**Kick-off: roaming laser tag target**

Our customer, a toy brand that sells online, has infrared blasters on the market but nothing to shoot at when a child plays alone. They want a battery-powered bug: a spider-like creature with six legs, pincers and a tail. It runs about the floor, counts hits, talks and shoots back. Plan for 60,000 a year.

What it must do:
- Run at 0.3 m/s or more on hard indoor floors, with the legs visibly stepping.
- Get itself away from walls and out of corners with no help.
- Register a shot from any side at 4 m, and fire back. The blasters use 940 nm light on a 38 kHz carrier.
- Show one of four team colours. The player sets team and level on the toy.

Limits:
- No more than 225 mm wide, 200 mm long and 100 mm high, so that it fits the standard parcel and passes under a sofa.
- No more than 300 g with cells.
- Three AAA alkaline cells, 4.5 V.
- For ages six and up, under EN 71 and IEC 62115. The battery cover must need a tool, and its screw must stay with it.

How it will be treated:
- Children will hold or twist the legs while it runs. Nothing may break, and the legs must work again once released.
- It must survive a 1 m fall onto a hard floor, and the same fall in its carton. Most returns in this range come from toys that arrive rattling or dead.
- It ships assembled. The buyer only adds cells.

The maker is a toy moulder with a hand assembly line. Its moulds can use straight slides but no collapsing cores. Its bench presses can handle sub-assemblies, but cannot reach into a half-built toy.

The designer's answer:

### What the brief asks of the machine

I plan for 250 g. Rolling at a coefficient of 0.03 takes 2.45 N × 0.03 = 0.07 N, so speed is easy. The hard cases are a wall, a child holding a leg, and a 1 m fall, which brings 0.25 × 9.81 × 1 = 2.5 J.

### Moving, turning and stepping

| Choice | Option | At the brief's limits | Result |
|---|---|---|---|
| Carrying the toy | Legs that walk | The rear foot sweeps 17 mm. Two strides a turn at 4 Hz give 0.14 m/s, and each leg also needs a lifting motion | Too slow |
| | Wheels underneath, legs swinging clear of the floor | 24 mm wheels at 365 rpm give 0.46 m/s | Chosen |
| Escaping walls | Two motors and bump sensors | 2 × 1.35 A = 2.7 A when both stall, from AAA cells | Too hard on the cells |
| | One motor and a wheel cage that swivels when blocked | 1.35 A when it stalls, no sensor | Chosen |
| Motor position | Upright on the gearbox | Lifts the roof board 23 mm, and the ridge to about 106 mm | Too high |
| | Lying beside the gears | Ridge at 83 mm | Chosen |

The 44 mm wheel well sits at the front of the belly and the 52 × 32 mm battery bay behind it, with one thin wall between. Two 14 mm idlers, 65 mm apart and 55 mm behind the cage axis, carry the rear. The gearbox lies over the well, the speaker over the cells, and the main board above the speaker.

### A cage that finds the way out

The drive shaft runs down the cage's sleeve and turns the axle through equal mitre gears. Whatever torque reaches the axle also tries to swivel the cage, and only the tyres resist.

The wheels stand 9.15 mm either side of the swivel and have a 12 mm radius. For a push F, the harder-worked tyre carries F/2 + 12F/18.3 = 1.16F, against F/2 in plain pushing. The cage therefore lets go at under half the push that would spin both wheels. I estimate 0.5 to 0.6 N, to be tested. The shaft then carries the cage round until the wheels face a free way.

Both wheels are fast on the axle. If one were free, the other would push 9.15 mm to one side of the swivel. Against the 12 mm lever that swivels the cage, that would cancel most of the torque or nearly double it, depending on the side. No wire enters the cage, so it needs no end stop.

### Motor and gears

A 130-size motor gives about 0.7 mN m at 10,500 rpm on these cells. Three stages, 8:24, 10:30 and 10:32, make 28.8:1.

- Available at the drive shaft: 0.7 × 28.8 × 0.7 efficiency = 14 mN m, and 51 mN m stalled.
- Rolling: 0.07 N × 12 mm = 0.9 mN m.
- Legs: about 3 mN m at the crank, so 2 mN m here.
- Swivelling the cage: 0.6 N × 12 mm = 7 mN m.

With the legs still swinging, turning the cage takes 7 + 2 = 9 mN m, about two thirds of the running torque. Each spur mesh pairs nylon with acetal. The two mitre gears are both acetal.

A press cannot reach inside the toy, so the drive shaft is headed under its mitre gear. The cage goes in from below, and the output gear slips onto a 2.5 mm hexagon under an E-ring.

### Six legs from one slider

A 48-tooth gear beside the output gear turns a crank of 1.6 mm throw at two thirds of shaft speed. The crank moves one flat slider by 3.2 mm. Its six pins engage the legs 6 to 10.7 mm before or behind their pivots, so the legs swing as two tripods. Front legs swing 28°, middle legs 18° and rear legs 16°.

One leg moulding fits all six places because it has a fork to each side. The front legs' idle forks need a relief in the tub wall. Each neck rests on the sill of its opening, which keeps the heel just under 2 mm off the floor.

Two features limit the load when legs are held:
- Each slider pin stands on its own springy finger, estimated at 1.5 to 1.9 N/mm. A leg forced to its far stop bends it 3.95 mm, so it sees at most 1.9 × 3.95 = 7.5 N.
- A sprung ratchet in the crank slips at about 12 mN m when several legs are held.

### Seeing shots and showing the team

Each side of the shell has a hood with a sunk red window. Behind each window sit a 38 kHz receiver, a 940 nm emitter and a green lamp. Two more receivers stand through the roof. One cross-shaped board carries all of them. The colour lamps for the light bar along the ridge belong on it too, but aren't in the model yet. The funnels widen outward, so four straight slides can form them.

### Pieces, materials and processes

| Pieces | Material | Process | What it asks of the shape |
|---|---|---|---|
| Shell, tub, legs, knee caps, door, speaker clamp | ABS | Injection moulding | Walls mostly 1.5 to 1.7 mm; tall posts cored from below; legs parted along the middle plane |
| Pincers, tail | PP, which bends in a fall | Injection moulding | Separate pieces, screwed on |
| Light bar, windows, eye inserts, lamp domes | PC | Injection moulding | Flanges for glue inside the shell |
| Gearbox tray and lid; motor pinion, middle and crank gears | PA6 | Injection moulding | Case parts at the motor's axis |
| Other gears, crank, spring collar, slider, cage, wheels, idlers | Acetal | Injection moulding | Runs without ball bearings |
| Tyres; buttons | TPE; silicone | Injection moulding; pressing | Tyre keyed to the rim |
| Drive shaft, axle, crank shaft, idler pins | C10C steel | Cold heading, nickel plated | Heads and shoulders set positions, except on the plain crank shaft |
| Battery contacts | 301 spring steel | Stamping | One 0.4 mm strip |
| Clutch spring | Spring steel | Coiling | 6 mm outside |
| Three boards | FR4 | Etching | |

At 60,000 a year, moulds pay for themselves on every plastic piece.

### Bought parts and leads

Bought parts are the motor and its capacitor, a 28 mm speaker, slide switch, two key switches, receivers, emitters, lamps, gear pins, thrust washer, E-ring, door hardware and 34 tapping screws of two kinds. The main board, so far modelled bare, is to carry a motor bridge, a 0.75 A resettable fuse, the controller and a voice chip. Its five plugs all differ. The shell's seven-core lead lies in a loop, so the shell lifts far enough to unplug it.

### Building and opening it

1. Fit the idlers, switch, keys, legs, pincers and tail to the tub.
2. Clamp the battery contacts and speaker with four shared screws.
3. Drop in the slider and screw the gearbox tray over it.
4. Fit the cage from below, the output gear and clip from above, then clutch, gears, motor and lid.
5. Mount the main board, plug in the finished shell and drive four screws from below.

The battery door hooks in at one end. A captive M2.5 screw with a 2 mm hex socket holds the other.

### Check against the brief

| Target | Verdict |
|---|---|
| 225 × 200 × 100 mm | Met: 201 × 175 × 83 mm, legs at their widest |
| 300 g | Met on the estimate of 250 g; weigh the first build |
| 0.3 m/s, legs stepping | Met by calculation: 0.46 m/s on fresh cells, legs swinging 16 to 28° |
| Leaves walls and corners | To be tested |
| Hits from all sides at 4 m, counts them, talks, fires back | To be tested once the controller and voice chip are laid out |
| Four team colours, two settings | Open: two keys set team and level, but the colour lamps must be added, and the light bar, now blue, must be clear or milky to show other colours |
| Three AAA cells, 4.5 V | Met: three in series, at 10.6 mm pitch for cells of 10.5 mm at most |
| Tool-operated cover, captive screw | Met; full EN 71 and IEC 62115 tests to follow |
| Held or twisted legs | Not shown: under 8 N a pin by calculation, but the strain at the finger's root must be worked out, and so must the leg's neck and hip post, which take the child's pull beyond a stop; then test |
| 1 m fall, bare and in carton | To be tested; the carton has still to be designed |
| Ships assembled, buyer adds cells | Met: only the three cells go in afterwards |
| Straight slides, no pressing in the half-built toy | Met: the funnels draw on four straight slides; the door insert and idler pins go in while the tub is still almost empty, all else in sub-assemblies |

Weak spots I accept:
- Heels under 2 mm off the floor will drag on carpet.
- The leg openings let lint into the tub, though all gears but the two mitres are in a closed case.
- Running current can reach 0.6 A, which is heavy for AAA cells. Play time needs measuring.
- The two pincers are mirrored and need a mould cavity each.

design.py (build123d, millimetres) builds the pieces and their assembly, and ends with product, the parts list, where each made piece names the folder of its shop programs. Its other words: bodies: what moves as one, the first standing still; joins: how the copies of a body hold; joints: a tree, each at 0 in the pose drawn; holds_by: the pair that keeps a setting, or hand, or load; flexible: thin and springy; loops: pins that close a linkage; couples: gears, screws, belts and cables; rolls: how it runs on the floor; cables: drawn only; order: each copy with the way it comes from, and how far; show: about six seconds of the product at work; along: threaded on before the wire is fixed; planet: wheels on a carrier; yearly: how many are made in a year; spec: the ratings, loads, sizes and flows of such a product; turn: leaves its place by turning; drives: what moves each axis. Part 1 of 3:

FILE: design.py
"""Laser tag target bug: a six-legged toy that roams on a hidden bump-and-go wheel cage and swings its legs."""
import math

from build123d import *


# ---------------------------------------------------------------- sizes
# Heights are from the floor. The pincers point to -y.
DRAFT = 0.75
WALL, THIN = 1.7, 1.5  # walls of the body and of the inner mouldings
PILOT, CLEAR, BOSS, HEAD_ROOM = 1.85, 2.5, 4.4, 4.5  # holes and boss for a 2.2 tapping screw
PIN, PIN_TIGHT, PIN_FREE, PINION_BORE = 2, 1.98, 2.12, 1.95  # steel pins and shafts, and the bores for them; a knurl stands 0.15 over
PIN_POINT = 0.2
SHAFT, SHAFT_TIGHT, SHAFT_FREE = 3, 2.98, 3.12  # the drive shaft and the axle's middle, and the bores for them
PLAY = 0.1  # round a glued lens
SIDES = (0, 90, 180, 270)

# Shell: height, half width and corner radius of its rounded squares
SKIRT = (32, 50.5, 13)
CREASE = (56.8, 42, 12)
LAND = (63.4, 31.8, 4.6)
SEAM = SKIRT[0]
ROOF_HALF, ROOF_R, ROOF_SLOPE = 30.2, 3.6, 0.78
PAD_RISE, PAD_BEVEL, PAD_TOP_R, PAD_SPAN = 1.3, 1.6, 3, 41  # corner pads; the span is an angle to each side
GROOVE_W, GROOVE_END, GROOVE_DEPTH = 7.6, 38, 1
HOOD_TOP = 61
HOOD_BROW, HOOD_BACK = (14.4, 42.6), (21, 33.8)  # half width and reach of a hood's flat top
HOOD_TIP, HOOD_FOOT = (1, 60.3), (16.6, 48.7)  # the same at the skirt
FUNNEL_HALF, FUNNEL_TOP, FUNNEL_TIP = 11.6, 59.2, 37.5  # mouth of the funnel in a hood
WINDOW_AT, WINDOW_LEAN = (45.7, 52), 19.5  # reach and height of the lamp; lean of the red window
WINDOW = [(-9.9, 6.2), (0, -8.1), (9.9, 6.2)]  # the window's corners, about the lamp
FUNNEL_FLOOR = [(-10.3, 6.2), (0, -8.7), (10.3, 6.2)]  # a little wider than the window, so that a level slide can leave
WINDOW_PLUG, WINDOW_T, WINDOW_FLANGE = 1.3, 1.3, 1.2
LAMP_D, LAMP_OUT = 6.4, 0.5
LAMP_FLANGE = 7.8
BAR_W, BAR_END_W, BAR_REACH, BAR_SUNK, BAR_CROWN_R, BAR_BEVEL = 10.6, 9, 27.4, 0.7, 13, 0.7
BAR_FLANGE_W, BAR_FLANGE_FROM, LENS_FLANGE_T = 13.4, 11.5, 1.5
PANEL, PANEL_RISE, PANEL_TIP_R, PANEL_EDGE_R = [(10.3, 0), (30.9, -21.2), (30.9, 21.2)], 1.1, 1.2, 0.4  # raised field round the eyes
EYES, EYE_D, EYE_SUNK = [(17.5, 0), (23.3, -5.5), (23.3, 5.5)], 6.5, 0.9
SENSOR_X, SENSOR_HOLE, SENSOR_D, SENSOR_TIP = 27.8, 5.2, 4.8, 69.9
SHELL_SCREWS = [((s * x, y), z) for x, y, z in ((26, -37.5, 44), (24, 42.2, 38)) for s in (1, -1)]  # place, and height where the bosses meet

# Tub
BELLY = (15, 45, 13.5)
FLOOR = BELLY[0] + WALL
JAW_SLOT_HALF, JAW_SEAT = 20.3, 26.6
LIP_H, LIP_PLAY, RIM_HALF = 1.2, 0.15, 47.1
LEG_SILL = 23.65  # lower edge of the legs' openings, on which their necks ride
RELIEF_X, RELIEF_Z = 48.1, 27.3  # room in the wall for a front leg's idle fork
DECK = 29.7  # top of the wheel well and of the battery bay
POST_TOP = 34.2  # gearbox, contacts and speaker clamp sit at this height
WELL_R = 22
IDLER_AT, IDLER_D, IDLER_W, LUG_T, LUG_GAP = (32.5, 38), 14, 4, 2.2, 0.3
IDLER_PIN_L, PIN_HEAD_D, PIN_HEAD_H = 9.4, 3.4, 0.8
SWITCH_AT, SWITCH_Z, SWITCH_PITCH, SWITCH_TRAVEL = (29.5, -15), 22.7, 15, 3
KEYS_AT, KEYS_Z, KEY_PITCH, KEY_SCREW_PITCH, KEY_D = (-29.7, -16), 22.7, 9.5, 22.6, 5

# Battery bay for three AAA cells (IEC LR03, 10.5 x 44.5 at most)
BAY_Y, BAY_HALF, CELL_PITCH, CELL_Z, CELL_LENGTH = 22.7, 26, 10.6, 22.1, 44.3
BAY_HALF_W = 1.5 * CELL_PITCH + 0.25
DOOR_HALF, DOOR_SCREW_X, DOOR_LUG_W, DOOR_TAB_Y, DOOR_TAB_W, DOOR_HOOK = 27.8, 32.3, 11, CELL_PITCH / 2, 3, 1.6
DOOR_RIB, INSERT_D, INSERT_L, RETAINER_D, RETAINER_T, RETAINER_BORE = 3, 3.5, 4, 5.5, 0.5, 2
DOOR_SCREW_L, DOOR_THREAD_L, DOOR_WAIST = 10, 4, 1.8
DOOR_RIM_R, DOOR_HOOK_PLAY = 3.6, 0.4  # corners of the step behind the door's recess; room in it to each side of a hook
CONTACT_X, CONTACT_T, CONTACT_BEND_R, LEAF_W = 17.4, 0.4, 1.6, 3.7  # screw's place; strip
# A leaf hangs straight past the cell's insulated rim, and then leans in, so that its crest reaches a minus terminal that is sunk by 0.5.
LEAF_LEAN, LEAF_NOSE, LEAF_TIP_BEND, LEAF_TIP, LEAF_PRELOAD = 20, 3.5, 54, 2.4, 0.75  # it presses with 2.5 N, and 0.8 N on the shortest cell
FOOT_BACK, FOOT_SHORT, TAG_REACH, TAG_HOLE_AT, TAG_HOLE = 2.6, 1.1, 7.5, 5.5, 1.2  # a contact's foot and solder tag
# Two ribs flank each leaf and ramp a cell in. At a plus end they stand 0.4 before the free leaf, so that only a cell's pip reaches it.
PLUS_RIB_X, MINUS_RIB_X, END_RIB_GAP, END_RIB_T, RAMP_Z = 21, 22.9, 4.3, 1.5, 21
MARK_X, MARK_L, MARK_W, MARK_H = 9, 5, 1, 0.4  # the signs of the poles, on the bay's ceiling

# The speaker plays down into a duct on top of the bay, which leads to a grille in the rear wall
SPEAKER_Z, DUCT_HALF, DUCT_END, CLAMP_EAR_W = DECK + 3, 14.15, 46.9, 5.6
GRILLE_XS, GRILLE_W, GRILLE_Z = (5.2, 8.6, 12), 1.8, (17.6, 26)

# Legs: pivot, middle angle, and how far in y from the pivot the slider's pin holds the fork
HIPS = {"front": ((39.6, -29.7), -13.5, -6), "middle": ((37.7, 0), 4.3, 9.8), "rear": ((39.3, 28.2), 10.3, -10.7)}
# A leg's side view, x from its pivot
HIP_AT, HIP_R, HIP_DISC_R, HIP_HALF = (11.2, 27.5), 3.7, 2.8, 4.1
KNEE_AT, KNEE_R, KNEE_DISC_R = (34, 29.5), 4.6, 3.6
ANKLE_AT, ANKLE_R, ANKLE_HALF = (50.1, 4.7), 2.6, 5.4
THIGH = [(12, 26.8), (31, 27.5), (31, 31.8), (12, 30.2)]
ARMOUR = [(34.2, 27), (34.2, 22.7), (43, 18), (43.5, 21.2), (46, 21.8), (47.6, 18.2), (49.2, 19.6), (42.7, 28.5), (37.5, 31.5)]
SHIN = [(42.4, 22.6), (43.4, 17), (45.4, 12.5), (48.4, 5.5), (51.7, 6), (47.1, 20.6), (45.6, 23)]
HEEL = [(44.6, 15.5), (45.6, 6.6), (46.4, 2), (50, 2), (50, 6), (47, 15.5)]
WEB = [(12.5, 24.6), (46.3, 4.1), (46.3, 19), (36, 28.6), (12.5, 28)]
FOOT = [(50, 2.4), (60.8, 3.7), (60.8, 5.6), (50, 5.8)]
LEG_HALF, SHIN_HALF, HEEL_HALF, WEB_HALF, FOOT_HALF = 3.6, 2.9, 2.2, 0.9, 4.7
RIB_FIRST, RIB_PITCH, RIB_COUNT = 15.3, 2.2, 7
EJECTOR_MARKS, EJECTOR_D = [(20.3, 22.8, WEB_HALF), (42.4, 10.2, WEB_HALF), (42.2, 23, LEG_HALF - 0.2)], 3.2
GATE_MARKS, GATE_MARK_D = [(39, 25, LEG_HALF - 0.2), (28.4, 24.8, WEB_HALF)], 1.5
CAP_PLAN = [(23.6, 0), (24.7, 1.8), (29.6, 3.6), (29.8, 4.6), (34, 6), (37.2, 3.2), (41.5, 1.8), (42.6, 0)]
CAP_CENTRE, CAP_R, CAP_CROSS_R, CAP_T, CAP_EDGE_R = (28.6, 19), 19.8, 7.5, 2.2, 0.5
KNEE_SOCKET, SOCKET_HALF, TONGUE_END = [(30.8, 28), (32.6, 28), (33, 26.6), (35.4, 26), (36, 23.8), (41.4, 21)], 1.05, 38.2  # its floor
HIP_CORE, HIP_CORE_D, ANKLE_CORE, ANKLE_CORE_D = (10.9, 0), 2.6, (51.6, 0), 2.4  # cored from below
ROOT_Z, HUB_D, HUB_H, POST_D = 23.4, 8, 6.4, 5
NECK_HALF, NECK_Z, NECK_FLANGE, NECK_WEB = 3.5, (LEG_SILL + 0.05, 31.5), 2.2, 2.6  # an I section
FORK_FROM, FORK_REACH, FORK_PIN, FORK_ROOT_HALF, FORK_TIP_HALF = 4.4, 12, 2.5, 4.3, 2.4
FORK_ROOT_T, FORK_TIP_T, FORK_LEAD = 3.6, 2, 0.45

# Right pincer from above, as points and arcs' middle points in turn; its top falls toward the tip
PINCER_OUTER = [(17.4, -50), (17.5, -56), (15, -61.5), (15.5, -67), (15.1, -73), (11.6, -79.5), (4.4, -83.9), (3.3, -83.5), (3.4, -82.5), (6.6, -79.5), (8.2, -74.4)]
PINCER_TOOTH = [(6.2, -73), (5.8, -70.4), (7.8, -69.4)]
PINCER_GULLET = [(8.1, -65), (4.9, -60.8)]
PINCER_TOP, PINCER_FALL, PINCER_DOT, PINCER_UNDER = (-71, 27.8), 0.14, (11.8, -71), [(-86, 23.6), (-60, 24.6)]
PINCER_SCREW, PINCER_PEG, PINCER_SHANK, ROOT_R, ROOT_T = (9.5, -42.8), (20.8, -42.8), (7.2, 19.6), 3.4, 4

# Tail: a strip that runs back, and curves up into a diamond
TAIL_TOP, TAIL_T, TAIL_RISE, TAIL_BEND_R, TAIL_BEND_Y, TAIL_BLADE = 31.7, 2.4, 64, 9, 77.2, 9.8
TAIL_HALF, TAIL_SLOT_W, TAIL_SLOT_END = 6.2, 3.6, 83.9
TAIL_SPOT_FACE = 0.5  # under its screw
TAIL_NECK_HALF, TAIL_ROOT_HALF, TAIL_SCREW, TAIL_ROOT, TAIL_SLOT_FROM = 4.4, 7.5, (0, 43.4), 40.8, 76

# Drive: one motor, 8:24 crown, 10:30 and 10:32 to the drive shaft, 16:16 mitres to the axle, 32:48 to the crank
MODULE, SHIFT, THINNING = 0.5, 0.3, 0.06
Z_MOTOR, Z_CROWN, Z_PINION, Z_MIDDLE, Z_OUTPUT, Z_CRANK = 8, 24, 10, 30, 32, 48
MOTOR_SHIFT, MOTOR_TIP_R, CROWN_TEETH = 0.4, 2.6, (5.9, 7.3)
MITRE_MODULE, Z_MITRE, MITRE_TOE, MITRE_HEEL, MITRE_BACK = 0.6, 16, 3.2, 5.1, 6.25  # from the cone's apex
DRIVE_Y = -17
CAGE_AT = (0, DRIVE_Y)
MIDDLE_AT = (-MODULE * (Z_OUTPUT + Z_PINION) / 2, DRIVE_Y)
CROWN_AT = (MIDDLE_AT[0] - MODULE * (Z_MIDDLE + Z_PINION) / 2, DRIVE_Y)
CRANK_AT = (MODULE * (Z_OUTPUT + Z_CRANK) / 2, DRIVE_Y)
CASE_FLOOR = POST_TOP + THIN
LEVEL_1, LEVEL_2, LEVEL_3, GEAR_W = 37, 40.5, 43.4, 3  # undersides of the gears
MOTOR_Z, MOTOR_FRONT, PINION_GAP = 47.3, DRIVE_Y + 12, 2.2  # the gearbox parts at the motor's axis
LID_UNDER, CASE_HALF_W, CASE_LEFT, PIN_FOOT, PIN_L = 50.4, 15, -32.2, 35.3, 16
MIDDLE_FOOT = 32.6  # the middle gear's pin stands in a boss under the tray
CASE_MOUNTS = [(-19, -26.5), (6.5, -7)]
GUIDES, SLIDER_RESTS = [(s * CASE_MOUNTS[0][0], CASE_MOUNTS[0][1]) for s in (1, -1)], [(s * 17, -11.3) for s in (1, -1)]  # posts under the slider
MOTOR_MOUNT, LID_SCREWS, LID_EAR = (-25.5, 28), [(-26.6, -26.6), (6.5, -26.6)], (CROWN_AT[0], 28)
SLEEVE_D, BEARING_D, THRUST_T = 6, 9.2, 1.6
CAGE_R, CAGE_UNDER, CAGE_TOP, CAGE_CHAMFER, CAGE_SCREW_Y, CAGE_RIB_X = 21, 5, 26, 3, 13.5, 12.2
WHEEL_D, RIM_D, WHEEL_W, WHEEL_HUB_L, TYRE_STRETCH = 24, 19, 4.8, 5.8, 0.45
WHEEL_X = MITRE_BACK + WHEEL_HUB_L / 2
AXLE_Z, AXLE_L, SHAFT_TOP = WHEEL_D / 2, 31, 50.9
SHAFT_HEAD_D, SHAFT_HEAD_H, JOURNAL = 4.4, 0.9, 2.5  # the journal is as wide as the shaft's hexagon over its flats
CLIP_GROOVE, CLIP_GROOVE_W, CLIP_D, CLIP_T = 2, 0.5, 5, 0.4  # E-ring JIS B 2805, size 2
THROW, CRANK_PIN, CRANK_JOURNAL, CRANK_HUB, CRANK_ANGLE = 1.6, 3, 8, 4.2, 7.5
RATCHET_R, RATCHET_H, RATCHET_COUNT, CLUTCH_WEB = 5.5, 0.8, 6, 1.8
SPRING_D, SPRING_WIRE, SPRING_COILS, SPRING_FITTED, SPRING_FREE = 6, 0.5, 5, 7, 10  # the clutch slips at 12 mN m, four times what the legs ask
SLIDER_Z, SLIDER_T, SLIDE_PLAY = 32.2, 1.8, 0.15
SLIDER_PLATE, SLIDER_ARM = (26.5, -31.3, -9.6), (33.5, -15.5, -10.5)  # half width, front and rear edge; where an arm is narrow, its front and rear edge
OVERTRAVEL = {"front": 0.75, "middle": 0.55, "rear": 0.55}  # a pin's way on to its leg's stop; neighbouring feet pass each other there
FINGER_H, FINGER_PAD, FINGER_POINT, FINGER_FLARE, FINGER_OUT, REAR_FINGER_X = 4.5, 2.8, 0.9, 0.45, 0.4, 43.3
FINGER_T = {"front": (2.1, 1.4), "middle": (2, 1.3), "rear": (2.6, 1.7)}  # at root and tip: each gives with 1.5 to 1.9 N/mm

# Boards
MAIN_BOARD, MAIN_Z, MAIN_T = (-6.6, 34.4, -1, 35), 40.5, 1.6  # x from, to, y from, to
MAIN_SCREWS = [(-3, 2.4), (29.5, 2.4), (30.8, 31.6)]
MAIN_PLUGS = {"battery": (19, 2.4), "motor": (-3, 20), "speaker": (-3.4, 30), "keys": (-2.8, 10.4), "shell": (14.5, 31.4)}
ROOF_Z, ROOF_T, ROOF_ARM, ROOF_MIDDLE = 58.6, 1.6, (39.8, 8.5), (30.5, 18)  # its top; an arm's reach and half width; half sizes of its middle
ROOF_SCREWS, ROOF_RESTS, ROOF_PEG_HOLE = [(26, 13), (-26, -13)], [(9.5, -10), (-9.5, 10)], 1.8  # a peg on the first rest keys the board
ROOF_PLUG, RIBBON_Z, RIBBON_PITCH = (5.8, 8), 54.2, 0.95  # under the roof board
RECEIVER_AT, EMITTER_AT, LAMP_LEADS_AT = (2.6, -37.8), (-3.7, -37.6), (0, -33.4)  # under the front arm
SHELL_CORES = ("EYES", "SHOT", "GREEN", "VCC", "GND", "COLOUR", "HIT")  # from the main board to the roof board
KEY_BOARD_W, KEY_BOARD_T, BOARD_CORNER_R, WIRE_PITCH, WIRE_HOLE, LED_PITCH, SENSOR_PITCH, SENSOR_LEAD_HOLE = 10.8, 1.2, 1.5, 2, 0.9, 2.54, 1.27, 0.75


# ---------------------------------------------------------------- features that many pieces share
def tan(angle):
    return math.tan(math.radians(angle))


def polar(r, angle):
    return r * math.cos(math.radians(angle)), r * math.sin(math.radians(angle))


def peg(at, z0, z1, d, draft=DRAFT):
    """A drafted cylinder from z0 to its far end z1, where it is d across."""
    length, plane = abs(z1 - z0), Plane((*at, z0), x_dir=(1, 0, 0), z_dir=(0, 0, z1 - z0))
    return Solid.make_cone(d / 2 + length * tan(draft), d / 2, length, plane) if draft else Solid.make_cylinder(d / 2, length, plane)


def pointed(at, z0, z1, d, lead=0.3, draft=0.5):
    """A peg whose far end is chamfered, so that it finds its hole."""
    neck = z1 - math.copysign(lead, z1 - z0)
    return peg(at, z0, neck, d, draft) + peg(at, neck, z1, d - 2 * lead, 45)


def post(at, z0, z1, d, draft=DRAFT):
    add(peg(at, z0, z1, d, draft))


def hole(at, z0, z1, d, draft=0):
    add(peg(at, z0, z1, d, draft), mode=Mode.SUBTRACT)


def bore(at, z0, z1, d, lead=0.3):
    """A plain hole from its mouth at z0, with a lead-in."""
    add([peg(at, z0, z1, d, 0), peg(at, z0, z0 + math.copysign(lead, z1 - z0), d, 40)], mode=Mode.SUBTRACT)


def pilot(at, z0, z1):
    """The drafted hole for a tapping screw, from its mouth at z0, with a lead-in."""
    return [peg(at, z0, z1, PILOT - 2 * abs(z1 - z0) * tan(0.6), 0.6), peg(at, z0, z0 + math.copysign(0.3, z1 - z0), PILOT - 0.1, 40)]


def slab(x0, x1, y0, y1, z0, z1, r=0, draft=DRAFT):
    """A block of that outline at z0, which narrows toward z1."""
    with BuildPart() as block:
        with BuildSketch(Plane(((x0 + x1) / 2, (y0 + y1) / 2, z0), x_dir=(1, 0, 0), z_dir=(0, 0, z1 - z0))):
            RectangleRounded(abs(x1 - x0), abs(y1 - y0), r) if r else Rectangle(abs(x1 - x0), abs(y1 - y0))
        extrude(amount=abs(z1 - z0), taper=draft)
    return block.part


def frustum(*rows):
    """A body through rounded squares: height, half width, corner radius."""
    with BuildPart() as body:
        for z, half, r in rows:
            with BuildSketch(Plane.XY.offset(z)):
                RectangleRounded(2 * half, 2 * half, r)
        loft(ruled=True)
    return body.part


def faceted(*outlines):
    """A body with straight edges from each flat outline of points to the next."""
    return Solid.make_loft([Wire.make_polygon(points) for points in outlines], ruled=True)


def grown(points, by):
    """A polygon, counter-clockwise, with each side moved outward."""
    corners = []
    for a, b, c in zip(points[-1:] + points, points, points[1:] + points[:1]):
        m, n = (Vector(q[1] - p[1], p[0] - q[0]).normalized() for p, q in ((a, b), (b, c)))
        shift = (m + n) * (by / (1 + m.dot(n)))
        corners.append((b[0] + shift.X, b[1] + shift.Y))
    return corners


def all_round(shape):
    return [shape.rotate(Axis.Z, a) for a in SIDES]


def between(row0, row1, z):
    """The rounded square at height z of the wall through two others."""
    t = (z - row0[0]) / (row1[0] - row0[0])
    return tuple(a + t * (b - a) for a, b in zip(row0, row1))


# ---------------------------------------------------------------- leg linkage
STROKE = polar(THROW, CRANK_ANGLE)[0]  # where the slider stands, from the middle of its travel


def slider_pin(side, pair, stroke=STROKE):
    """The slider's pin for the leg on the right (1) or left (-1). Pins before and behind the pivots make two tripods."""
    (x, y), middle, lever = HIPS[pair]
    return side * (x - lever * tan(middle)) + stroke, y + lever


def hip(side, pair):
    return side * HIPS[pair][0][0], HIPS[pair][0][1]


def leg_angle(side, pair, stroke=STROKE):
    """A leg's heading about z, from +x."""
    return 90 - 90 * side + math.degrees(math.atan((hip(side, pair)[0] - slider_pin(side, pair, stroke)[0]) / HIPS[pair][2]))


LEGS = {f"{name} {pair}": (side, pair) for name, side in (("right", 1), ("left", -1)) for pair in HIPS}


# ---------------------------------------------------------------- shell and lenses
ROOF_APEX = LAND[0] + ROOF_HALF * ROOF_SLOPE
ROOF_WALL = WALL * math.hypot(1, ROOF_SLOPE)  # measured upright
WINDOW_PLANE = Plane((0, -WINDOW_AT[0], WINDOW_AT[1]), x_dir=(1, 0, 0), z_dir=(0, -1, tan(WINDOW_LEAN)))
WINDOW_BACK = -WINDOW_PLUG - WINDOW_T


def facet(rise, reach=45):
    """All that lies under the right roof facet, raised by rise."""
    with BuildPart() as body:
        with BuildSketch(Plane.XZ):
            Polygon((0, SEAM), (reach, SEAM), (reach, ROOF_APEX + rise - reach * ROOF_SLOPE), (0, ROOF_APEX + rise), align=None)
        extrude(amount=reach, both=True)
    return body.part


def gable(drop, r=0, reach=45):
    """All that lies under the front and rear roof facets, lowered by drop, with a round crown."""
    top = ROOF_APEX - drop
    with BuildPart() as body:
        with BuildSketch(Plane.YZ) as side:
            Polygon((-reach, SEAM), (reach, SEAM), (reach, top - reach * ROOF_SLOPE), (0, top), (-reach, top - reach * ROOF_SLOPE), align=None)
            if r:
                fillet(side.vertices().sort_by(Axis.Y)[-1], r)
        extrude(amount=reach, both=True)
    return body.part


def carapace(inset=0):
    """The shell's plain body; with an inset, the room in it."""
    low, drop, top = between(SKIRT, CREASE, SEAM - bool(inset)), inset * ROOF_WALL / WALL, ROOF_R + 0.2
    with BuildPart() as body:
        add(frustum((low[0], low[1] - 1.05 * inset, low[2] - inset),
                    (CREASE[0] - 0.7 * inset, CREASE[1] - 0.82 * inset, CREASE[2] - inset),
                    (LAND[0] - inset, LAND[1] - 0.3 * inset, LAND[2] - 0.3 * inset)))
        add(frustum((LAND[0] - inset, ROOF_HALF + (inset - drop) / ROOF_SLOPE, ROOF_R), (ROOF_APEX - drop - top * ROOF_SLOPE, top, ROOF_R)))
    return body.part


def hood_outline(z):
    """Half width and reach of a hood's front and of its back at that height."""
    return between((SEAM, *HOOD_TIP, *HOOD_FOOT), (HOOD_TOP, *HOOD_BROW, *HOOD_BACK), z)[1:]


def hood():
    """The front hood: its flat top twists down into a point."""
    rows = [(z, *hood_outline(z)) for z in (SEAM, HOOD_TOP)]
    return faceted(*[[(-a, -b, z), (a, -b, z), (c, -d, z), (-c, -d, z)] for z, a, b, c, d in rows])


def on_window(points, out):
    return [WINDOW_PLANE.from_local_coords((x, y, out)) for x, y in points]


def funnel_mouth(more=0):
    corners = grown([(-FUNNEL_HALF, FUNNEL_TOP), (0, FUNNEL_TIP), (FUNNEL_HALF, FUNNEL_TOP)], more)
    return [Vector(x, -hood_outline(z)[1], z) for x, z in corners]


def funnel():
    """The three-sided hollow in a hood, and the window's opening at its foot."""
    floor, mouth = on_window(FUNNEL_FLOOR, 0), funnel_mouth()
    return faceted([f + (p - f) * 1.4 for f, p in zip(floor, on_window(WINDOW, -WINDOW_PLUG))], floor, [m + (m - f) * 0.3 for f, m in zip(floor, mouth)])


def hood_room(inset):
    """The room in the front hood: it leaves a V-shaped wall round the funnel, whose back is the window's seat"""
    rows = []
    for z in (SEAM - 1, HOOD_TOP - inset):
        a, b, c, d = hood_outline(z)
        a, b, c, d = a - 0.2 * inset, b - 1.2 * inset, c - 2 * inset, d + 0.15 * inset
        rows.append([(-a, -b, z), (a, -b, z), (c, -d, z), (c, 3 - d, z), (-c, 3 - d, z), (-c, -d, z)])
    tip = WINDOW[1][1]
    seat = on_window(grown([(2 * x, 2 * y - tip) for x, y in WINDOW], inset), -WINDOW_PLUG * inset / WALL)
    crease = funnel_mouth()[1] - on_window(WINDOW, 0)[1]
    with BuildPart() as room:
        add(faceted(*rows))
        add(faceted(seat, [p + crease * 2 for p in seat]), mode=Mode.SUBTRACT)
    return room.part


def corner_pad():
    """The raised pad on the front right corner, with its U-shaped groove."""
    def section(z, rise, less=0):
        _, half, r = between(SKIRT, CREASE, z)
        spot = lambda radius, turn: Vector(half - r, r - half) + Vector(polar(radius, turn - 45))
        span = PAD_SPAN - less
        foot = span + math.degrees(PAD_BEVEL * (rise + 0.4) / PAD_RISE / r)
        with BuildSketch(Plane.XY.offset(z)) as outline:
            with BuildLine():
                ThreePointArc(spot(r + rise, -span), spot(r + rise, 0), spot(r + rise, span))
                Polyline(spot(r + rise, span), spot(r - 0.4, foot), spot(r / 2, 0), spot(r - 0.4, -foot), spot(r + rise, -span))
            make_face()
        return outline.sketch

    left = PAD_RISE - GROOVE_DEPTH
    with BuildPart() as groove:
        with BuildSketch(Plane(origin=(0, 0, 0), x_dir=(1, 1, 0), z_dir=(1, -1, 0))):
            with Locations((0, GROOVE_END + 15)):
                SlotOverall(30, GROOVE_W, rotation=90)
        extrude(amount=80)
        add(frustum(*[(z, half + left, r + left) for z, half, r in (SKIRT, between(SKIRT, CREASE, CREASE[0] + 12))]), mode=Mode.SUBTRACT)
    with BuildPart() as pad:
        shoulder = CREASE[0] - 0.2 - PAD_TOP_R
        loft([section(SEAM, PAD_RISE), section(shoulder, PAD_RISE)], ruled=True)
        loft([section(shoulder + up, PAD_RISE - 0.6 * (1 - side / PAD_TOP_R), 4 * (PAD_TOP_R - side)) for side, up in (polar(PAD_TOP_R, a) for a in (0, 25, 50, 75))])
        add(groove.part, mode=Mode.SUBTRACT)
    return pad.part


def bar_outline(more=0, z=CREASE[0]):
    """The light bar from above."""
    r, half, end = BAR_END_W / 2 + more, BAR_W / 2 + more, BAR_REACH - BAR_END_W / 2
    with BuildSketch(Plane.XY.offset(z)) as outline:
        with BuildLine():
            for s in (1, -1):
                ThreePointArc((s * r, -s * end), (s * half, 0), (s * r, s * end))
                ThreePointArc((s * r, s * end), (0, s * (end + r)), (-s * r, s * end))
        make_face()
    return outline.sketch


def make_shell():
    with BuildPart() as panel:
        with BuildSketch(Plane.XY.offset(LAND[0] - 0.5)) as field:
            Polygon(*PANEL, align=None)
            fillet(field.vertices().sort_by(Axis.X)[0], PANEL_TIP_R)
        extrude(amount=ROOF_APEX - LAND[0] - 4, taper=1)
        add(facet(PANEL_RISE), mode=Mode.INTERSECT)
        fillet(panel.faces().sort_by(SortBy.AREA)[-1].edges().sort_by(Axis.X)[:-1], PANEL_EDGE_R)
    with BuildPart() as bosses:
        for at, z in SHELL_SCREWS:
            post(at, LAND[0], z, BOSS - 0.2, 0.5)
        for at in ROOF_SCREWS:
            post(at, ROOF_APEX - 5, ROOF_Z, BOSS - 0.2, 0.5)
        for at in ROOF_RESTS:
            post(at, ROOF_APEX - 5, ROOF_Z, 2.8, 0.5)
        add(pointed(ROOF_RESTS[0], ROOF_Z, ROOF_Z - ROOF_T - 0.6, ROOF_PEG_HOLE - 0.25))
        add(carapace(WALL / 2), mode=Mode.INTERSECT)
    with BuildPart() as shell:
        add(carapace())
        add(all_round(hood()))
        add([panel.part, panel.part.rotate(Axis.Z, 180)])
        add(all_round(corner_pad()))
        add([carapace(WALL), *all_round(hood_room(WALL))], mode=Mode.SUBTRACT)
        add(all_round(funnel()), mode=Mode.SUBTRACT)
        loft([bar_outline(0, LAND[0] - 3), bar_outline((LAND[0] - 3 - ROOF_APEX) * tan(0.55), ROOF_APEX)], ruled=True, mode=Mode.SUBTRACT)
        for s in (1, -1):
            add([peg((s * x, y), ROOF_APEX - 8, LAND[0] - 1, EYE_D, 0.5) for x, y in EYES], mode=Mode.SUBTRACT)
            field = shell.faces().filter_by(Plane((0, 0, 0), z_dir=(s * ROOF_SLOPE, 0, 1))).sort_by(Axis((0, 0, 0), (s * ROOF_SLOPE, 0, 1)))[-1]
            fillet([edge for rim in field.inner_wires() for edge in rim.edges()], PANEL_EDGE_R)
            hole((s * SENSOR_X, 0), SENSOR_TIP + 1, LAND[0] - 2, SENSOR_HOLE, 0.5)
        add(bosses.part)
        for at, z in SHELL_SCREWS:
            add(pilot(at, z, z + 11.5), mode=Mode.SUBTRACT)
        for at in ROOF_SCREWS:
            add(pilot(at, ROOF_Z, ROOF_Z + 5.6), mode=Mode.SUBTRACT)
    return shell.part


def bar_underside(rise=0):
    return gable(ROOF_WALL + LENS_FLANGE_T - rise, BAR_CROWN_R - 2.3)


def make_light_bar():
    low = LAND[0] - 3
    with BuildPart() as flanges:  # glued under the front and rear facets
        add([slab(-BAR_FLANGE_W / 2, BAR_FLANGE_W / 2, s * BAR_FLANGE_FROM, s * (BAR_REACH + 1.4), low, ROOF_APEX, 2) for s in (1, -1)])
        add(gable(ROOF_WALL), mode=Mode.INTERSECT)
    with BuildPart() as bar:
        loft([bar_outline(-PLAY / 2, low), bar_outline(-PLAY / 2 - (ROOF_APEX - low) * tan(0.55), ROOF_APEX)], ruled=True)
        add(gable(BAR_SUNK, BAR_CROWN_R), mode=Mode.INTERSECT)
        chamfer(Shell(bar.faces().filter_by(lambda face: face.normal_at().Z > 0.5)).edges().filter_by(lambda edge: edge.geom_type != GeomType.LINE), BAR_BEVEL)
        add(flanges.part)
        add(bar_underside(), mode=Mode.SUBTRACT)
    return bar.part


def make_eye_insert():
    low, high, (x, y) = LAND[0] - 2, ROOF_APEX - 8, EYES[2]
    with BuildPart() as plate:  # glued under the facet
        add([*[peg(at, low, high, EYE_D + 2.4) for at in EYES], slab(x - 6, x + 2, -y, y, low, high)])
        add([peg((SENSOR_X, 0), high, low, SENSOR_HOLE + 0.6), slab(x + EYE_D / 2, SKIRT[1], -15, 15, high, low)], mode=Mode.SUBTRACT)
        add(facet(-ROOF_WALL), mode=Mode.INTERSECT)
    with BuildPart() as insert:
        for at in EYES:
            post(at, low, high, EYE_D - 4.5 * PLAY, 0.6)
        add(facet(PANEL_RISE - EYE_SUNK), mode=Mode.INTERSECT)
        add(plate.part)
        add(facet(-ROOF_WALL - LENS_FLANGE_T), mode=Mode.SUBTRACT)
    return insert.part


def make_window():
    """Its face lies on z = 0, and the lamp on the axis."""
    with BuildPart() as window:
        with BuildSketch(Plane.XY.offset(WINDOW_BACK)) as flange:
            Polygon(*grown(WINDOW, WINDOW_FLANGE), align=None)
            fillet(flange.vertices(), 1.6)
        extrude(amount=WINDOW_T)
        with BuildSketch() as face:
            Polygon(*grown(WINDOW, -PLAY), align=None)
            fillet(face.vertices(), 0.3)
        extrude(amount=-WINDOW_PLUG)
        hole((0, 0), 0, WINDOW_BACK, LAMP_D + PLAY)
        hole((0, 0), WINDOW_BACK, WINDOW_BACK + 1, LAMP_FLANGE + 0.9)
    return window.part


def make_lamp_dome():
    r, inner = LAMP_D / 2, LAMP_D / 2 - 1.1
    with BuildPart() as dome:
        with BuildSketch(Plane.XZ):
            with BuildLine():
                for radius in (r, inner):
                    CenterArc((0, LAMP_OUT), radius, 0, 90)
                Line((0, LAMP_OUT + r), (0, LAMP_OUT + inner))
                Polyline((r, LAMP_OUT), (r, WINDOW_BACK + 1), (LAMP_FLANGE / 2, WINDOW_BACK + 1), (LAMP_FLANGE / 2, WINDOW_BACK),
                         (inner + 0.1, WINDOW_BACK), (inner, LAMP_OUT))
            make_face()
        revolve(axis=Axis.Z)
    return dome.part


# ---------------------------------------------------------------- legs, pincers and tail
def flank(points, half, bevel=0):
    """A part of the leg, from its side view: drafted both ways from the parting plane, with bevelled edges."""
    rows = [(0, 0), (half - bevel, (half - bevel) * tan(1))] + [(half, half * tan(1) + bevel)] * bool(bevel)
    rows = [(-y, less) for y, less in rows[:0:-1]] + rows
    return faceted(*[[(x, y, z) for x, z in grown(points, -less)] for y, less in rows])


def barrel(at, r, half, edge):
    """A round joint across the leg, with rounded ends."""
    with BuildPart() as body:
        with BuildSketch(Plane((at[0], 0, at[1]))) as section:
            Polygon((0, -half), (r - half * tan(1), -half), (r, 0), (r - half * tan(1), half), (0, half), align=None)
            fillet([v for v in section.vertices() if v.X > 0.1 and abs(v.Y) > 0.1], edge)
        revolve(axis=Axis((at[0], 0, at[1]), (0, 1, 0)))
    return body.part


def cap_dome(drop=0):
    """All that lies under the knee cap's top, lowered by drop."""
    x, z = CAP_CENTRE[0], CAP_CENTRE[1] - drop
    with BuildPart() as dome:
        with BuildSketch(Plane.XY.offset(z)):
            with BuildLine():
                crown = CenterArc((x - CAP_R + CAP_CROSS_R, 0), CAP_CROSS_R, 100, 160)
                Polyline(crown @ 1, (x, (crown @ 1).Y), (x, (crown @ 0).Y), crown @ 0)
            make_face()
        revolve(axis=Axis((x, 0, z), (0, 1, 0)), revolution_arc=180)
    return dome.part


def make_knee_cap():
    """A domed shield with a wing to each side."""
    nose, flare, *wing, back, tip = CAP_PLAN
    with BuildPart() as tongue:  # glued into the knee
        add(slab(KNEE_SOCKET[0][0] + 0.04, TONGUE_END, 0.02 - SOCKET_HALF, SOCKET_HALF - 0.02, CAP_CENTRE[1] + CAP_R, KNEE_SOCKET[0][1], 0.4))
        add(cap_dome(CAP_T / 2), mode=Mode.INTERSECT)
    with BuildPart() as cap:
        with BuildSketch(Plane.XY.offset(HIP_AT[1])) as plan:
            with BuildLine():
                for end, side in ((nose, flare), (tip, back)):
                    ThreePointArc((side[0], -side[1]), end, side)
                for s in (1, -1):
                    TangentArc(*[(x, s * y) for x, y in (wing[0], flare)], tangent=(-1, -0.16 * s))
                    Polyline(*[(x, s * y) for x, y in (*wing, back)])
            make_face()
            fillet(plan.vertices().filter_by_position(Axis.X, wing[0][0] + 0.1, back[0] + 0.1), CAP_EDGE_R + 0.05)
        extrude(amount=CAP_R, dir=(0, 0, 1))
        add(cap_dome(), mode=Mode.INTERSECT)
        fillet(cap.faces().sort_by(Axis.Z)[-1].edges(), CAP_EDGE_R)
        add(cap_dome(CAP_T), mode=Mode.SUBTRACT)
        add(tongue.part)
    return cap.part


def knee_socket():
    """The slot for the cap's tongue, which also cores the knee"""
    (x0, z0), (x1, z1), top = KNEE_SOCKET[0], KNEE_SOCKET[-1], KNEE_AT[1] + KNEE_R + 1
    with BuildPart() as socket:
        with BuildSketch(Plane.XZ):
            Polygon((x0 - 1, z0), *KNEE_SOCKET[1:], (x1, top), (x0 - 1, top), align=None)
        extrude(amount=2, both=True)
        add(slab(x0, x1, -SOCKET_HALF, SOCKET_HALF, top, z1, 0.4), mode=Mode.INTERSECT)
    return socket.part


def foot():
    (heel, _), (toe, _) = FOOT[:2]
    with BuildPart() as body:
        with BuildSketch():
            with BuildLine():
                for s in (1, -1):
                    ThreePointArc((heel - 1, s * (FOOT_HALF - 0.3)), (heel + 5, s * (FOOT_HALF + 0.2)), (toe + 1, s * (FOOT_HALF - 0.4)))
                Line((heel - 1, FOOT_HALF - 0.3), (heel - 1, 0.3 - FOOT_HALF))
                Line((toe + 1, FOOT_HALF - 0.4), (toe + 1, 0.4 - FOOT_HALF))
            make_face()
        extrude(amount=10)
        add(flank(FOOT, FOOT_HALF + 1), mode=Mode.INTERSECT)
        fillet(body.edges().filter_by(lambda edge: edge.length > 8 and edge.center().Z > FOOT[2][1] - 0.5 and abs(edge.center().Y) > 1), 0.4)
        with BuildPart() as cuff:  # over the instep
            with BuildSketch(Plane.YZ.offset(ANKLE_AT[0] + 0.7)):
                with Locations((0, ANKLE_AT[1] + 0.3)):
                    Ellipse(FOOT_HALF - 0.3, 4.1)
                    Rectangle(12, 6, align=(Align.CENTER, Align.MAX), mode=Mode.SUBTRACT)
            extrude(amount=2.4)
            add(flank([(heel + 0.8, 4), (heel + 3, 4), (heel + 3, 10), (heel + 0.8, 10)], FOOT_HALF), mode=Mode.INTERSECT)
            fillet(cuff.edges().filter_by(lambda edge: edge.geom_type != GeomType.LINE and abs(edge.center().Y) > 1), 0.6)
        with Locations(Location((ANKLE_AT[0] + 2.4, 0, FOOT[2][1] + 0.1), (0, 90, 0))):  # claw
            Cone(1.7, 0.4, 5.6, align=(Align.CENTER, Align.CENTER, Align.MIN))
    return body.part


def leg_root():
    """Hub, neck, and a fork to each side so that one leg fits all six places"""
    top, (low, high) = ROOT_Z + HUB_H, NECK_Z
    rows = ((-FORK_REACH, FORK_TIP_HALF, FORK_TIP_T), (0, FORK_ROOT_HALF, FORK_ROOT_T), (FORK_REACH, FORK_TIP_HALF, FORK_TIP_T))
    with BuildPart() as root:
        add(faceted(*[[(x, y, z - 0.05 - abs(y) * tan(0.6)) for x, z in ((-w, top - t), (w, top - t), (w, top), (-w, top))] for y, w, t in rows]))
        for s in (1, -1):  # slots, which flare upward to catch the slider's pins
            ends = [(s * y, (FORK_PIN + gap) / 2, top - y * tan(0.6)) for y, gap in ((FORK_FROM, 0.06), (FORK_REACH + 0.5, 0.22))]
            add(faceted(*[[(u * x, y, h) for u in (1, -1) for x, h in ((w, low), (w, z - 2 * FORK_LEAD), (w + FORK_LEAD, z))[::u]] for y, w, z in ends]), mode=Mode.SUBTRACT)
        add(flank([(0, low), (HIP_AT[0], low), (HIP_AT[0], high), (HUB_D / 2 + 1, high), (HUB_D / 2 - 0.2, top - 0.05), (0, top - 0.05)], NECK_HALF))
        post((0, 0), ROOT_Z, top, HUB_D, 0)
        with BuildPart(mode=Mode.SUBTRACT):  # a pocket in each side of the neck
            with BuildSketch(Plane.XZ.offset(NECK_WEB / 2)):
                with Locations(((HUB_D / 2 + HIP_AT[0] - HIP_R) / 2 + 0.1, (low + high) / 2)):
                    RectangleRounded(HIP_AT[0] - HIP_R - HUB_D / 2 - 0.8, high - low - 2 * NECK_FLANGE, 0.8)
            extrude(amount=NECK_HALF, taper=-2)
            mirror(about=Plane.XZ)
        bore((0, 0), ROOT_Z, top, POST_D + 0.2)
    return root.part


def make_leg():
    slope = (THIGH[2][1] - THIGH[3][1]) / (THIGH[2][0] - THIGH[3][0])
    ribs = []
    for x in (RIB_FIRST + k * RIB_PITCH for k in range(RIB_COUNT)):
        z = THIGH[3][1] + slope * (x - THIGH[3][0])
        ribs.append(flank([(x - 0.85, z - 1), (x + 0.85, z - 1), (x + 0.7, z + 0.55), (x - 0.7, z + 0.45)], LEG_HALF - 1))
    with BuildPart() as leg:
        add([leg_root(), barrel(HIP_AT, HIP_R, LEG_HALF + 0.15, 0.4), barrel(HIP_AT, HIP_DISC_R, HIP_HALF, 0.3), flank(THIGH, LEG_HALF, 0.4), *ribs, flank(WEB, WEB_HALF)])
        add([flank(ARMOUR, LEG_HALF - 0.2, 0.5), barrel(KNEE_AT, KNEE_R, LEG_HALF + 0.1, 0.4), barrel(KNEE_AT, KNEE_DISC_R, LEG_HALF + 0.7, 0.5)])
        add([flank(SHIN, SHIN_HALF, 0.3), flank(HEEL, HEEL_HALF), barrel(ANKLE_AT, ANKLE_R, ANKLE_HALF, 1.3), foot()])
        with Locations(*[(KNEE_AT[0] + 1.4, s * (LEG_HALF + 0.7), KNEE_AT[1]) for s in (1, -1)]):  # slot of the dummy knee screw
            Box(3, 0.5, 0.6, mode=Mode.SUBTRACT)
        with Locations(*[Location((x, -y, z), (90, 0, 0)) for x, z, y in EJECTOR_MARKS]):
            Cylinder(EJECTOR_D / 2, 0.3, mode=Mode.SUBTRACT)
        with Locations(*[Location((x, y, z), (90, 0, 0)) for x, z, y in GATE_MARKS]):
            Cylinder(GATE_MARK_D / 2, 0.8, mode=Mode.SUBTRACT)
        add(knee_socket(), mode=Mode.SUBTRACT)
        hole(HIP_CORE, HIP_AT[1] - HIP_R - 1, HIP_AT[1] + HIP_R - 1.9, HIP_CORE_D, DRAFT)
        hole(ANKLE_CORE, 0, ANKLE_AT[1] + 1.6, ANKLE_CORE_D, DRAFT)
    return leg.part


def pincer_top(y):
    return PINCER_TOP[1] + PINCER_FALL * (y - PINCER_TOP[0])


PINCER_SOLE = [*PINCER_UNDER, (-SKIRT[1] - 0.5, JAW_SEAT), (PINCER_SCREW[1] + ROOT_R + 1, JAW_SEAT)]


def pincer_plan(drop, inset):
    """The pincer's outline, that far under its sloping top."""
    (inner, outer), end = PINCER_SHANK, PINCER_SCREW[1]
    points = grown([*PINCER_OUTER, *PINCER_TOOTH, *PINCER_GULLET, (inner, -54), (inner, end), (outer, end), (outer, -45)], inset)
    points = [(x, y, pincer_top(y) - drop) for x, y in points]
    tooth, gullet = len(PINCER_OUTER) - 1, len(PINCER_OUTER + PINCER_TOOTH) - 1
    with BuildLine() as plan:
        for k in (*range(0, tooth, 2), gullet):
            ThreePointArc(*points[k:k + 3])
        Polyline(*points[tooth:gullet + 1])
        Polyline(*points[gullet + 2:], points[0])
    return Face(plan.wire())


def make_right_pincer():
    top = JAW_SEAT + ROOT_T
    with BuildPart() as pincer:
        loft([pincer_plan(6.5, 0), pincer_plan(0.5, 6 * tan(1.2)), pincer_plan(0, 0.55)], ruled=True)
        with BuildSketch(Plane.YZ):
            Polygon(*PINCER_SOLE, (PINCER_SOLE[-1][0], top), (PINCER_SOLE[0][0], top), align=None)
        extrude(amount=PINCER_PEG[0], mode=Mode.INTERSECT)
        with BuildSketch(Plane.XY.offset(JAW_SEAT)):  # the root sits on two posts
            with Locations((Vector(PINCER_SCREW) + Vector(PINCER_PEG)) / 2):
                SlotCenterToCenter(PINCER_PEG[0] - PINCER_SCREW[0], 2 * ROOT_R)
        extrude(amount=ROOT_T, taper=1)
        hole(PINCER_DOT, SEAM, PINCER_TOP[1] - 0.35, 2.6)
        for at in (PINCER_SCREW, PINCER_PEG):
            bore(at, JAW_SEAT, top, BOSS + 0.2)
    return pincer.part


def make_left_pincer():
    with BuildPart() as pincer:
        add(mirror(make_right_pincer(), Plane.YZ, mode=Mode.PRIVATE))
    return pincer.part


TAIL_SEAT = TAIL_TOP - TAIL_T


def tail_line(depth, more=0):
    """Start, the bend's three points and end of the tail's side view, that deep under its upper face."""
    centre, r = Vector(TAIL_BEND_Y, TAIL_TOP + TAIL_BEND_R), TAIL_BEND_R + depth
    bend = [centre + Vector(polar(r, a - 90)) for a in (0, TAIL_RISE / 2, TAIL_RISE)]
    return [Vector(TAIL_ROOT - more, bend[0].Y), *bend, bend[2] + Vector(polar(TAIL_BLADE + more, TAIL_RISE))]


def make_tail():
    upper, lower = tail_line(0), tail_line(TAIL_T)
    blade = Plane((0, upper[3].X, upper[3].Y), x_dir=(1, 0, 0), z_dir=(0, *polar(1, TAIL_RISE + 90)))
    with BuildPart() as tail:
        with BuildSketch(Plane.YZ):
            with BuildLine():
                for line in (upper, lower):
                    Line(*line[:2])
                    ThreePointArc(*line[1:4])
                    Line(*line[3:])
                Line(upper[0], lower[0])
                Line(upper[4], lower[4])
            make_face()
        extrude(amount=TAIL_HALF + 1, both=True)
        with BuildSketch(Plane.XY.offset(TAIL_SEAT - 0.1)):
            side = [(TAIL_ROOT_HALF, TAIL_ROOT - 1), (TAIL_ROOT_HALF, SKIRT[1] + 5), (TAIL_NECK_HALF, TAIL_BEND_Y + 2),
                    (TAIL_HALF + 0.1, upper[3].X), (TAIL_HALF + 0.1, 95)]
            Polygon(*side, *[(-x, y) for x, y in side[::-1]], align=None)
        extrude(amount=20, taper=1, mode=Mode.INTERSECT)
        with BuildSketch(blade):
            with BuildLine():
                point = FilletPolyline((-TAIL_HALF - 1, -2.4), (0, TAIL_BLADE + 0.9), (TAIL_HALF + 1, -2.4), radius=1.1)
                Polyline(point @ 1, (TAIL_HALF + 2, -2.4), (TAIL_HALF + 2, TAIL_BLADE + 2), (-TAIL_HALF - 2, TAIL_BLADE + 2), (-TAIL_HALF - 2, -2.4), point @ 0)
            make_face()
        extrude(amount=TAIL_T + 1, both=True, mode=Mode.SUBTRACT)
        with BuildSketch(Plane.XY.offset(TAIL_TOP + 6)):
            with Locations((0, (TAIL_SLOT_FROM + TAIL_SLOT_END) / 2)):
                SlotOverall(TAIL_SLOT_END - TAIL_SLOT_FROM + 0.2, TAIL_SLOT_W + 0.2, rotation=90)
        extrude(amount=-9, taper=1, mode=Mode.SUBTRACT)
        hole(TAIL_SCREW, TAIL_SEAT, SEAM, CLEAR)
        hole(TAIL_SCREW, SEAM, TAIL_TOP - TAIL_SPOT_FACE, 7.4)
    return tail.part


# ---------------------------------------------------------------- tub, battery door, contacts and speaker clamp
BAY_TOP = DECK - WALL
GATE_PAD_X = 16
LUG_OFFSET = IDLER_W / 2 + LUG_GAP + LUG_T / 2
DOOR_TOP = BELLY[0] + THIN
INSERT_Z = BELLY[0] + DOOR_SCREW_L - DOOR_THREAD_L + 0.5
MOTOR_PAD = MOTOR_Z - 7.6 - THIN  # underside of the motor's trough
LEG_POST_TOP = ROOT_Z + HUB_H + 0.15
CELL_YS = [BAY_Y + k * CELL_PITCH for k in (-1, 0, 1)]
BRIDGES = [(s * CONTACT_X, BAY_Y + s * CELL_PITCH / 2) for s in (1, -1)]
TERMINALS = [(s * CONTACT_X, BAY_Y - s * CELL_PITCH) for s in (1, -1)]
CLAMP_Z = SPEAKER_Z + 1.1  # the back of the speaker's rim
SWITCH_SCREWS = [(SWITCH_AT[0], SWITCH_AT[1] + s * SWITCH_PITCH / 2) for s in (1, -1)]
KEY_SCREWS = [(KEYS_AT[0], KEYS_AT[1] + s * KEY_SCREW_PITCH / 2) for s in (1, -1)]
KEYS = [(KEYS_AT[0], KEYS_AT[1] + s * KEY_PITCH / 2) for s in (1, -1)]
COLUMNS = [(at, MAIN_Z) for at in MAIN_SCREWS[1:]]  # tall posts, cored from below
PINCER_POSTS = [(s * x, y) for s in (1, -1) for x, y in (PINCER_SCREW, PINCER_PEG)]

PLUS_ENDS = [(s, y) for s, y in zip((1, -1, 1), CELL_YS)]  # the side to which each cell's plus points


def door_outline(less=0):
    """The battery door with the lug for its screw."""
    with BuildSketch(Plane((0, BAY_Y, BELLY[0]))) as outline:
        RectangleRounded(2 * (DOOR_HALF - less), 2 * (BAY_HALF_W - less), 1)
        with Locations((DOOR_SCREW_X - DOOR_LUG_W / 2, 0)):
            SlotCenterToCenter(DOOR_LUG_W, DOOR_LUG_W - 2 * less)
    return outline.sketch


def door_rim():
    """A step on the floor behind the door's recess, which joins the floor to the bay's end walls. It has a gap for each of the door's hooks"""
    end, side, gap = DOOR_HALF + WALL, BAY_HALF_W + WALL, DOOR_TAB_W / 2 + DOOR_HOOK_PLAY
    root, top = FLOOR - 0.5, DOOR_TOP + WALL
    with BuildPart() as rim:
        add(slab(-end, end, BAY_Y - side, BAY_Y + side, root, top, DOOR_RIM_R, 0.5))
        for y in (BAY_Y - DOOR_TAB_Y, BAY_Y + DOOR_TAB_Y):
            add(slab(-end - 1, -BAY_HALF, y - gap, y + gap, top, root), mode=Mode.SUBTRACT)
    return rim.part


def end_ribs(side, y, face):
    """The two ribs beside a leaf, which end in ramps"""
    low, wall = DOOR_TOP + 0.3, BAY_HALF + 1
    rows = ((BAY_TOP, face - 0.06), (RAMP_Z, face), (low, face + 0.7 * (RAMP_Z - low) * (BAY_HALF - face - 1) / (BAY_HALF - PLUS_RIB_X - 1)))
    ribs = []
    for middle in (y + s * (END_RIB_GAP + END_RIB_T) / 2 for s in (1, -1)):
        halves = [END_RIB_T / 2 - (BAY_TOP - z) * tan(0.55) for z, _ in rows]
        ribs.append(faceted(*[[(side * u, middle + v, z) for u, v in ((x, -w), (wall, -w), (wall, w), (x, w))] for (z, x), w in zip(rows, halves)]))
    return ribs


def pole_marks(side, y):
    """A plus and a minus over the cell that lies at y"""
    bars = ((side * MARK_X, MARK_L, MARK_W), (side * MARK_X, MARK_W, MARK_L), (-side * MARK_X, MARK_W, MARK_L))
    return [slab(x - a / 2, x + a / 2, y - b / 2, y + b / 2, BAY_TOP, BAY_TOP - MARK_H, draft=0) for x, a, b in bars]


def tub_hollows():
    """What is sunk into the tub from below"""
    with BuildPart() as bay:
        add(slab(-BAY_HALF, BAY_HALF, BAY_Y - BAY_HALF_W, BAY_Y + BAY_HALF_W, BELLY[0], BAY_TOP, 1, 0.5))
        with BuildPart(mode=Mode.SUBTRACT):  # two ribs that cradle the cells
            for x in (-14, 14):
                add(slab(x - 0.65, x + 0.65, BAY_Y - 20, BAY_Y + 20, BAY_TOP, CELL_Z + 2.6))
            with Locations(*[Location((0, y, CELL_Z), (0, 90, 0)) for y in CELL_YS]):
                Cylinder(5.35, 40, mode=Mode.SUBTRACT)
        for s, y in PLUS_ENDS:
            add([*end_ribs(s, y, PLUS_RIB_X), *end_ribs(-s, y, MINUS_RIB_X), *pole_marks(s, y)], mode=Mode.SUBTRACT)
        extrude(door_outline(), THIN)
        post((DOOR_SCREW_X, BAY_Y), DOOR_TOP, DOOR_TOP + RETAINER_T + 0.2, RETAINER_D + 0.5, 0)
        for y in (BAY_Y - DOOR_TAB_Y, BAY_Y + DOOR_TAB_Y):
            add(slab(-DOOR_HALF, 1 - BAY_HALF, y - DOOR_TAB_W / 2 - 0.35, y + DOOR_TAB_W / 2 + 0.35, DOOR_TOP, FLOOR + 2, draft=3))
    return [bay.part, peg(CAGE_AT, BELLY[0], BAY_TOP, 2 * WELL_R),
            *[peg(at, BELLY[0], z - THIN, HEAD_ROOM, 0.5) for at, z in SHELL_SCREWS],
            *[peg(hip(*leg), BELLY[0], ROOT_Z - 3, 4) for leg in LEGS.values()],
            *[peg(at, BELLY[0], top - 8.6, 2.2, 0.5) for at, top in (*COLUMNS, (TAIL_SCREW, TAIL_SEAT), *[(at, JAW_SEAT + ROOT_T) for at in PINCER_POSTS])]]


def leg_opening(pair):
    """The notch in the right wall; its ends stop the hip just past its swing."""
    (x, y), reach = HIPS[pair][0], SKIRT[1] - HIPS[pair][0][0]
    low, high = sorted(leg_angle(1, pair, s * (THROW + OVERTRAVEL[pair])) for s in (1, -1))
    corner = 0.9 * (pair == "front")  # ahead of the front leg the wall already turns away
    ends = [y + r * tan(a) + s * HIP_HALF / polar(1, a)[0] for a, s, less in ((low, -1, corner), (high, 1, 0)) for r in (reach - 3.4, reach - 0.9 - less)]
    return slab(x + 3.2, SKIRT[1] + 3, min(ends), max(ends), SEAM + 2, LEG_SILL)


def fork_relief():
    """Room in the right wall, and a gap in the lip over it, for the front leg's idle fork"""
    ys = HIPS["front"][0][1], HIPS["front"][0][1] + FORK_REACH - 0.5
    return [slab(BELLY[1], RELIEF_X, *ys, SEAM + 2, RELIEF_Z), slab(BELLY[1], SKIRT[1] + 3, *ys, SEAM + 2, SEAM)]


def grille(side):
    """The slots in the rear wall: the part of each that opens downward and outward (1), or upward and inward (-1)"""
    low, high = GRILLE_Z
    rows = [(z, between(BELLY, SKIRT, low)[1] + 0.15 + (z - low) * tan(3), GRILLE_W / 2 - abs(z - GRILLE_Z[side < 0]) * tan(DRAFT)) for z in (low, high)]
    return [faceted(*[[(s * x + u, y + v, z) for u, v in ((-w, 0), (w, 0), (w, 3 * side), (-w, 3 * side))] for z, y, w in rows]) for s in (1, -1) for x in GRILLE_XS]


def speaker_duct():
    """A wall round the speaker that runs on to the tub's rear wall, with a ledge and a rear rest for the speaker's rim"""
    rim, top = SPEAKER_D / 2 - SPEAKER_RIM, CLAMP_Z - 0.05
    with BuildPart() as sides:
        add([slab(s * (DUCT_HALF - 0.1), s * (DUCT_HALF + THIN + 0.1), BAY_Y, RIM_HALF + 0.7, FLOOR - 0.5, top, draft=0.5) for s in (1, -1)])
        add(frustum(BELLY, between(BELLY, SKIRT, top)).moved(Pos(0, 0, 0.5)), mode=Mode.INTERSECT)
    with BuildPart() as duct:
        post((0, BAY_Y), DECK, top, 2 * (DUCT_HALF + THIN) - 0.3, 0.5)
        add(slab(-SKIRT[1], SKIRT[1], BAY_Y + 1, SKIRT[1], top, DECK, draft=0.5), mode=Mode.SUBTRACT)
        add(slab(-0.7, 0.7, BAY_Y, BAY_Y + DUCT_HALF + THIN, DECK, top, draft=0.5))
        add([peg((0, BAY_Y), top, SPEAKER_Z, 2 * DUCT_HALF, 0), peg((0, BAY_Y), SPEAKER_Z, DECK, 2 * rim, 0.5)], mode=Mode.SUBTRACT)
    return [*duct.solids(), *sides.solids()]


def idler_lug(x):
    """One cheek of an idler's fork, under the floor"""
    z = IDLER_D / 2
    with BuildPart() as lug:
        with BuildSketch(Plane.YZ.offset(x)) as side:
            Polygon(*[(IDLER_AT[1] + y, h) for y, h in ((-4.2, BELLY[0] + 0.5), (-2.6, z - 2.6), (2.6, z - 2.6), (4.2, BELLY[0] + 0.5))], align=None)
            fillet(side.vertices().group_by(Axis.Y)[0], 2.2)
        extrude(amount=LUG_T, both=True)
        add(slab(x - LUG_T / 2 - 0.08, x + LUG_T / 2 + 0.08, IDLER_AT[1] - 6, IDLER_AT[1] + 6, BELLY[0] + 0.5, z - 3, draft=0.6), mode=Mode.INTERSECT)
    return lug.part
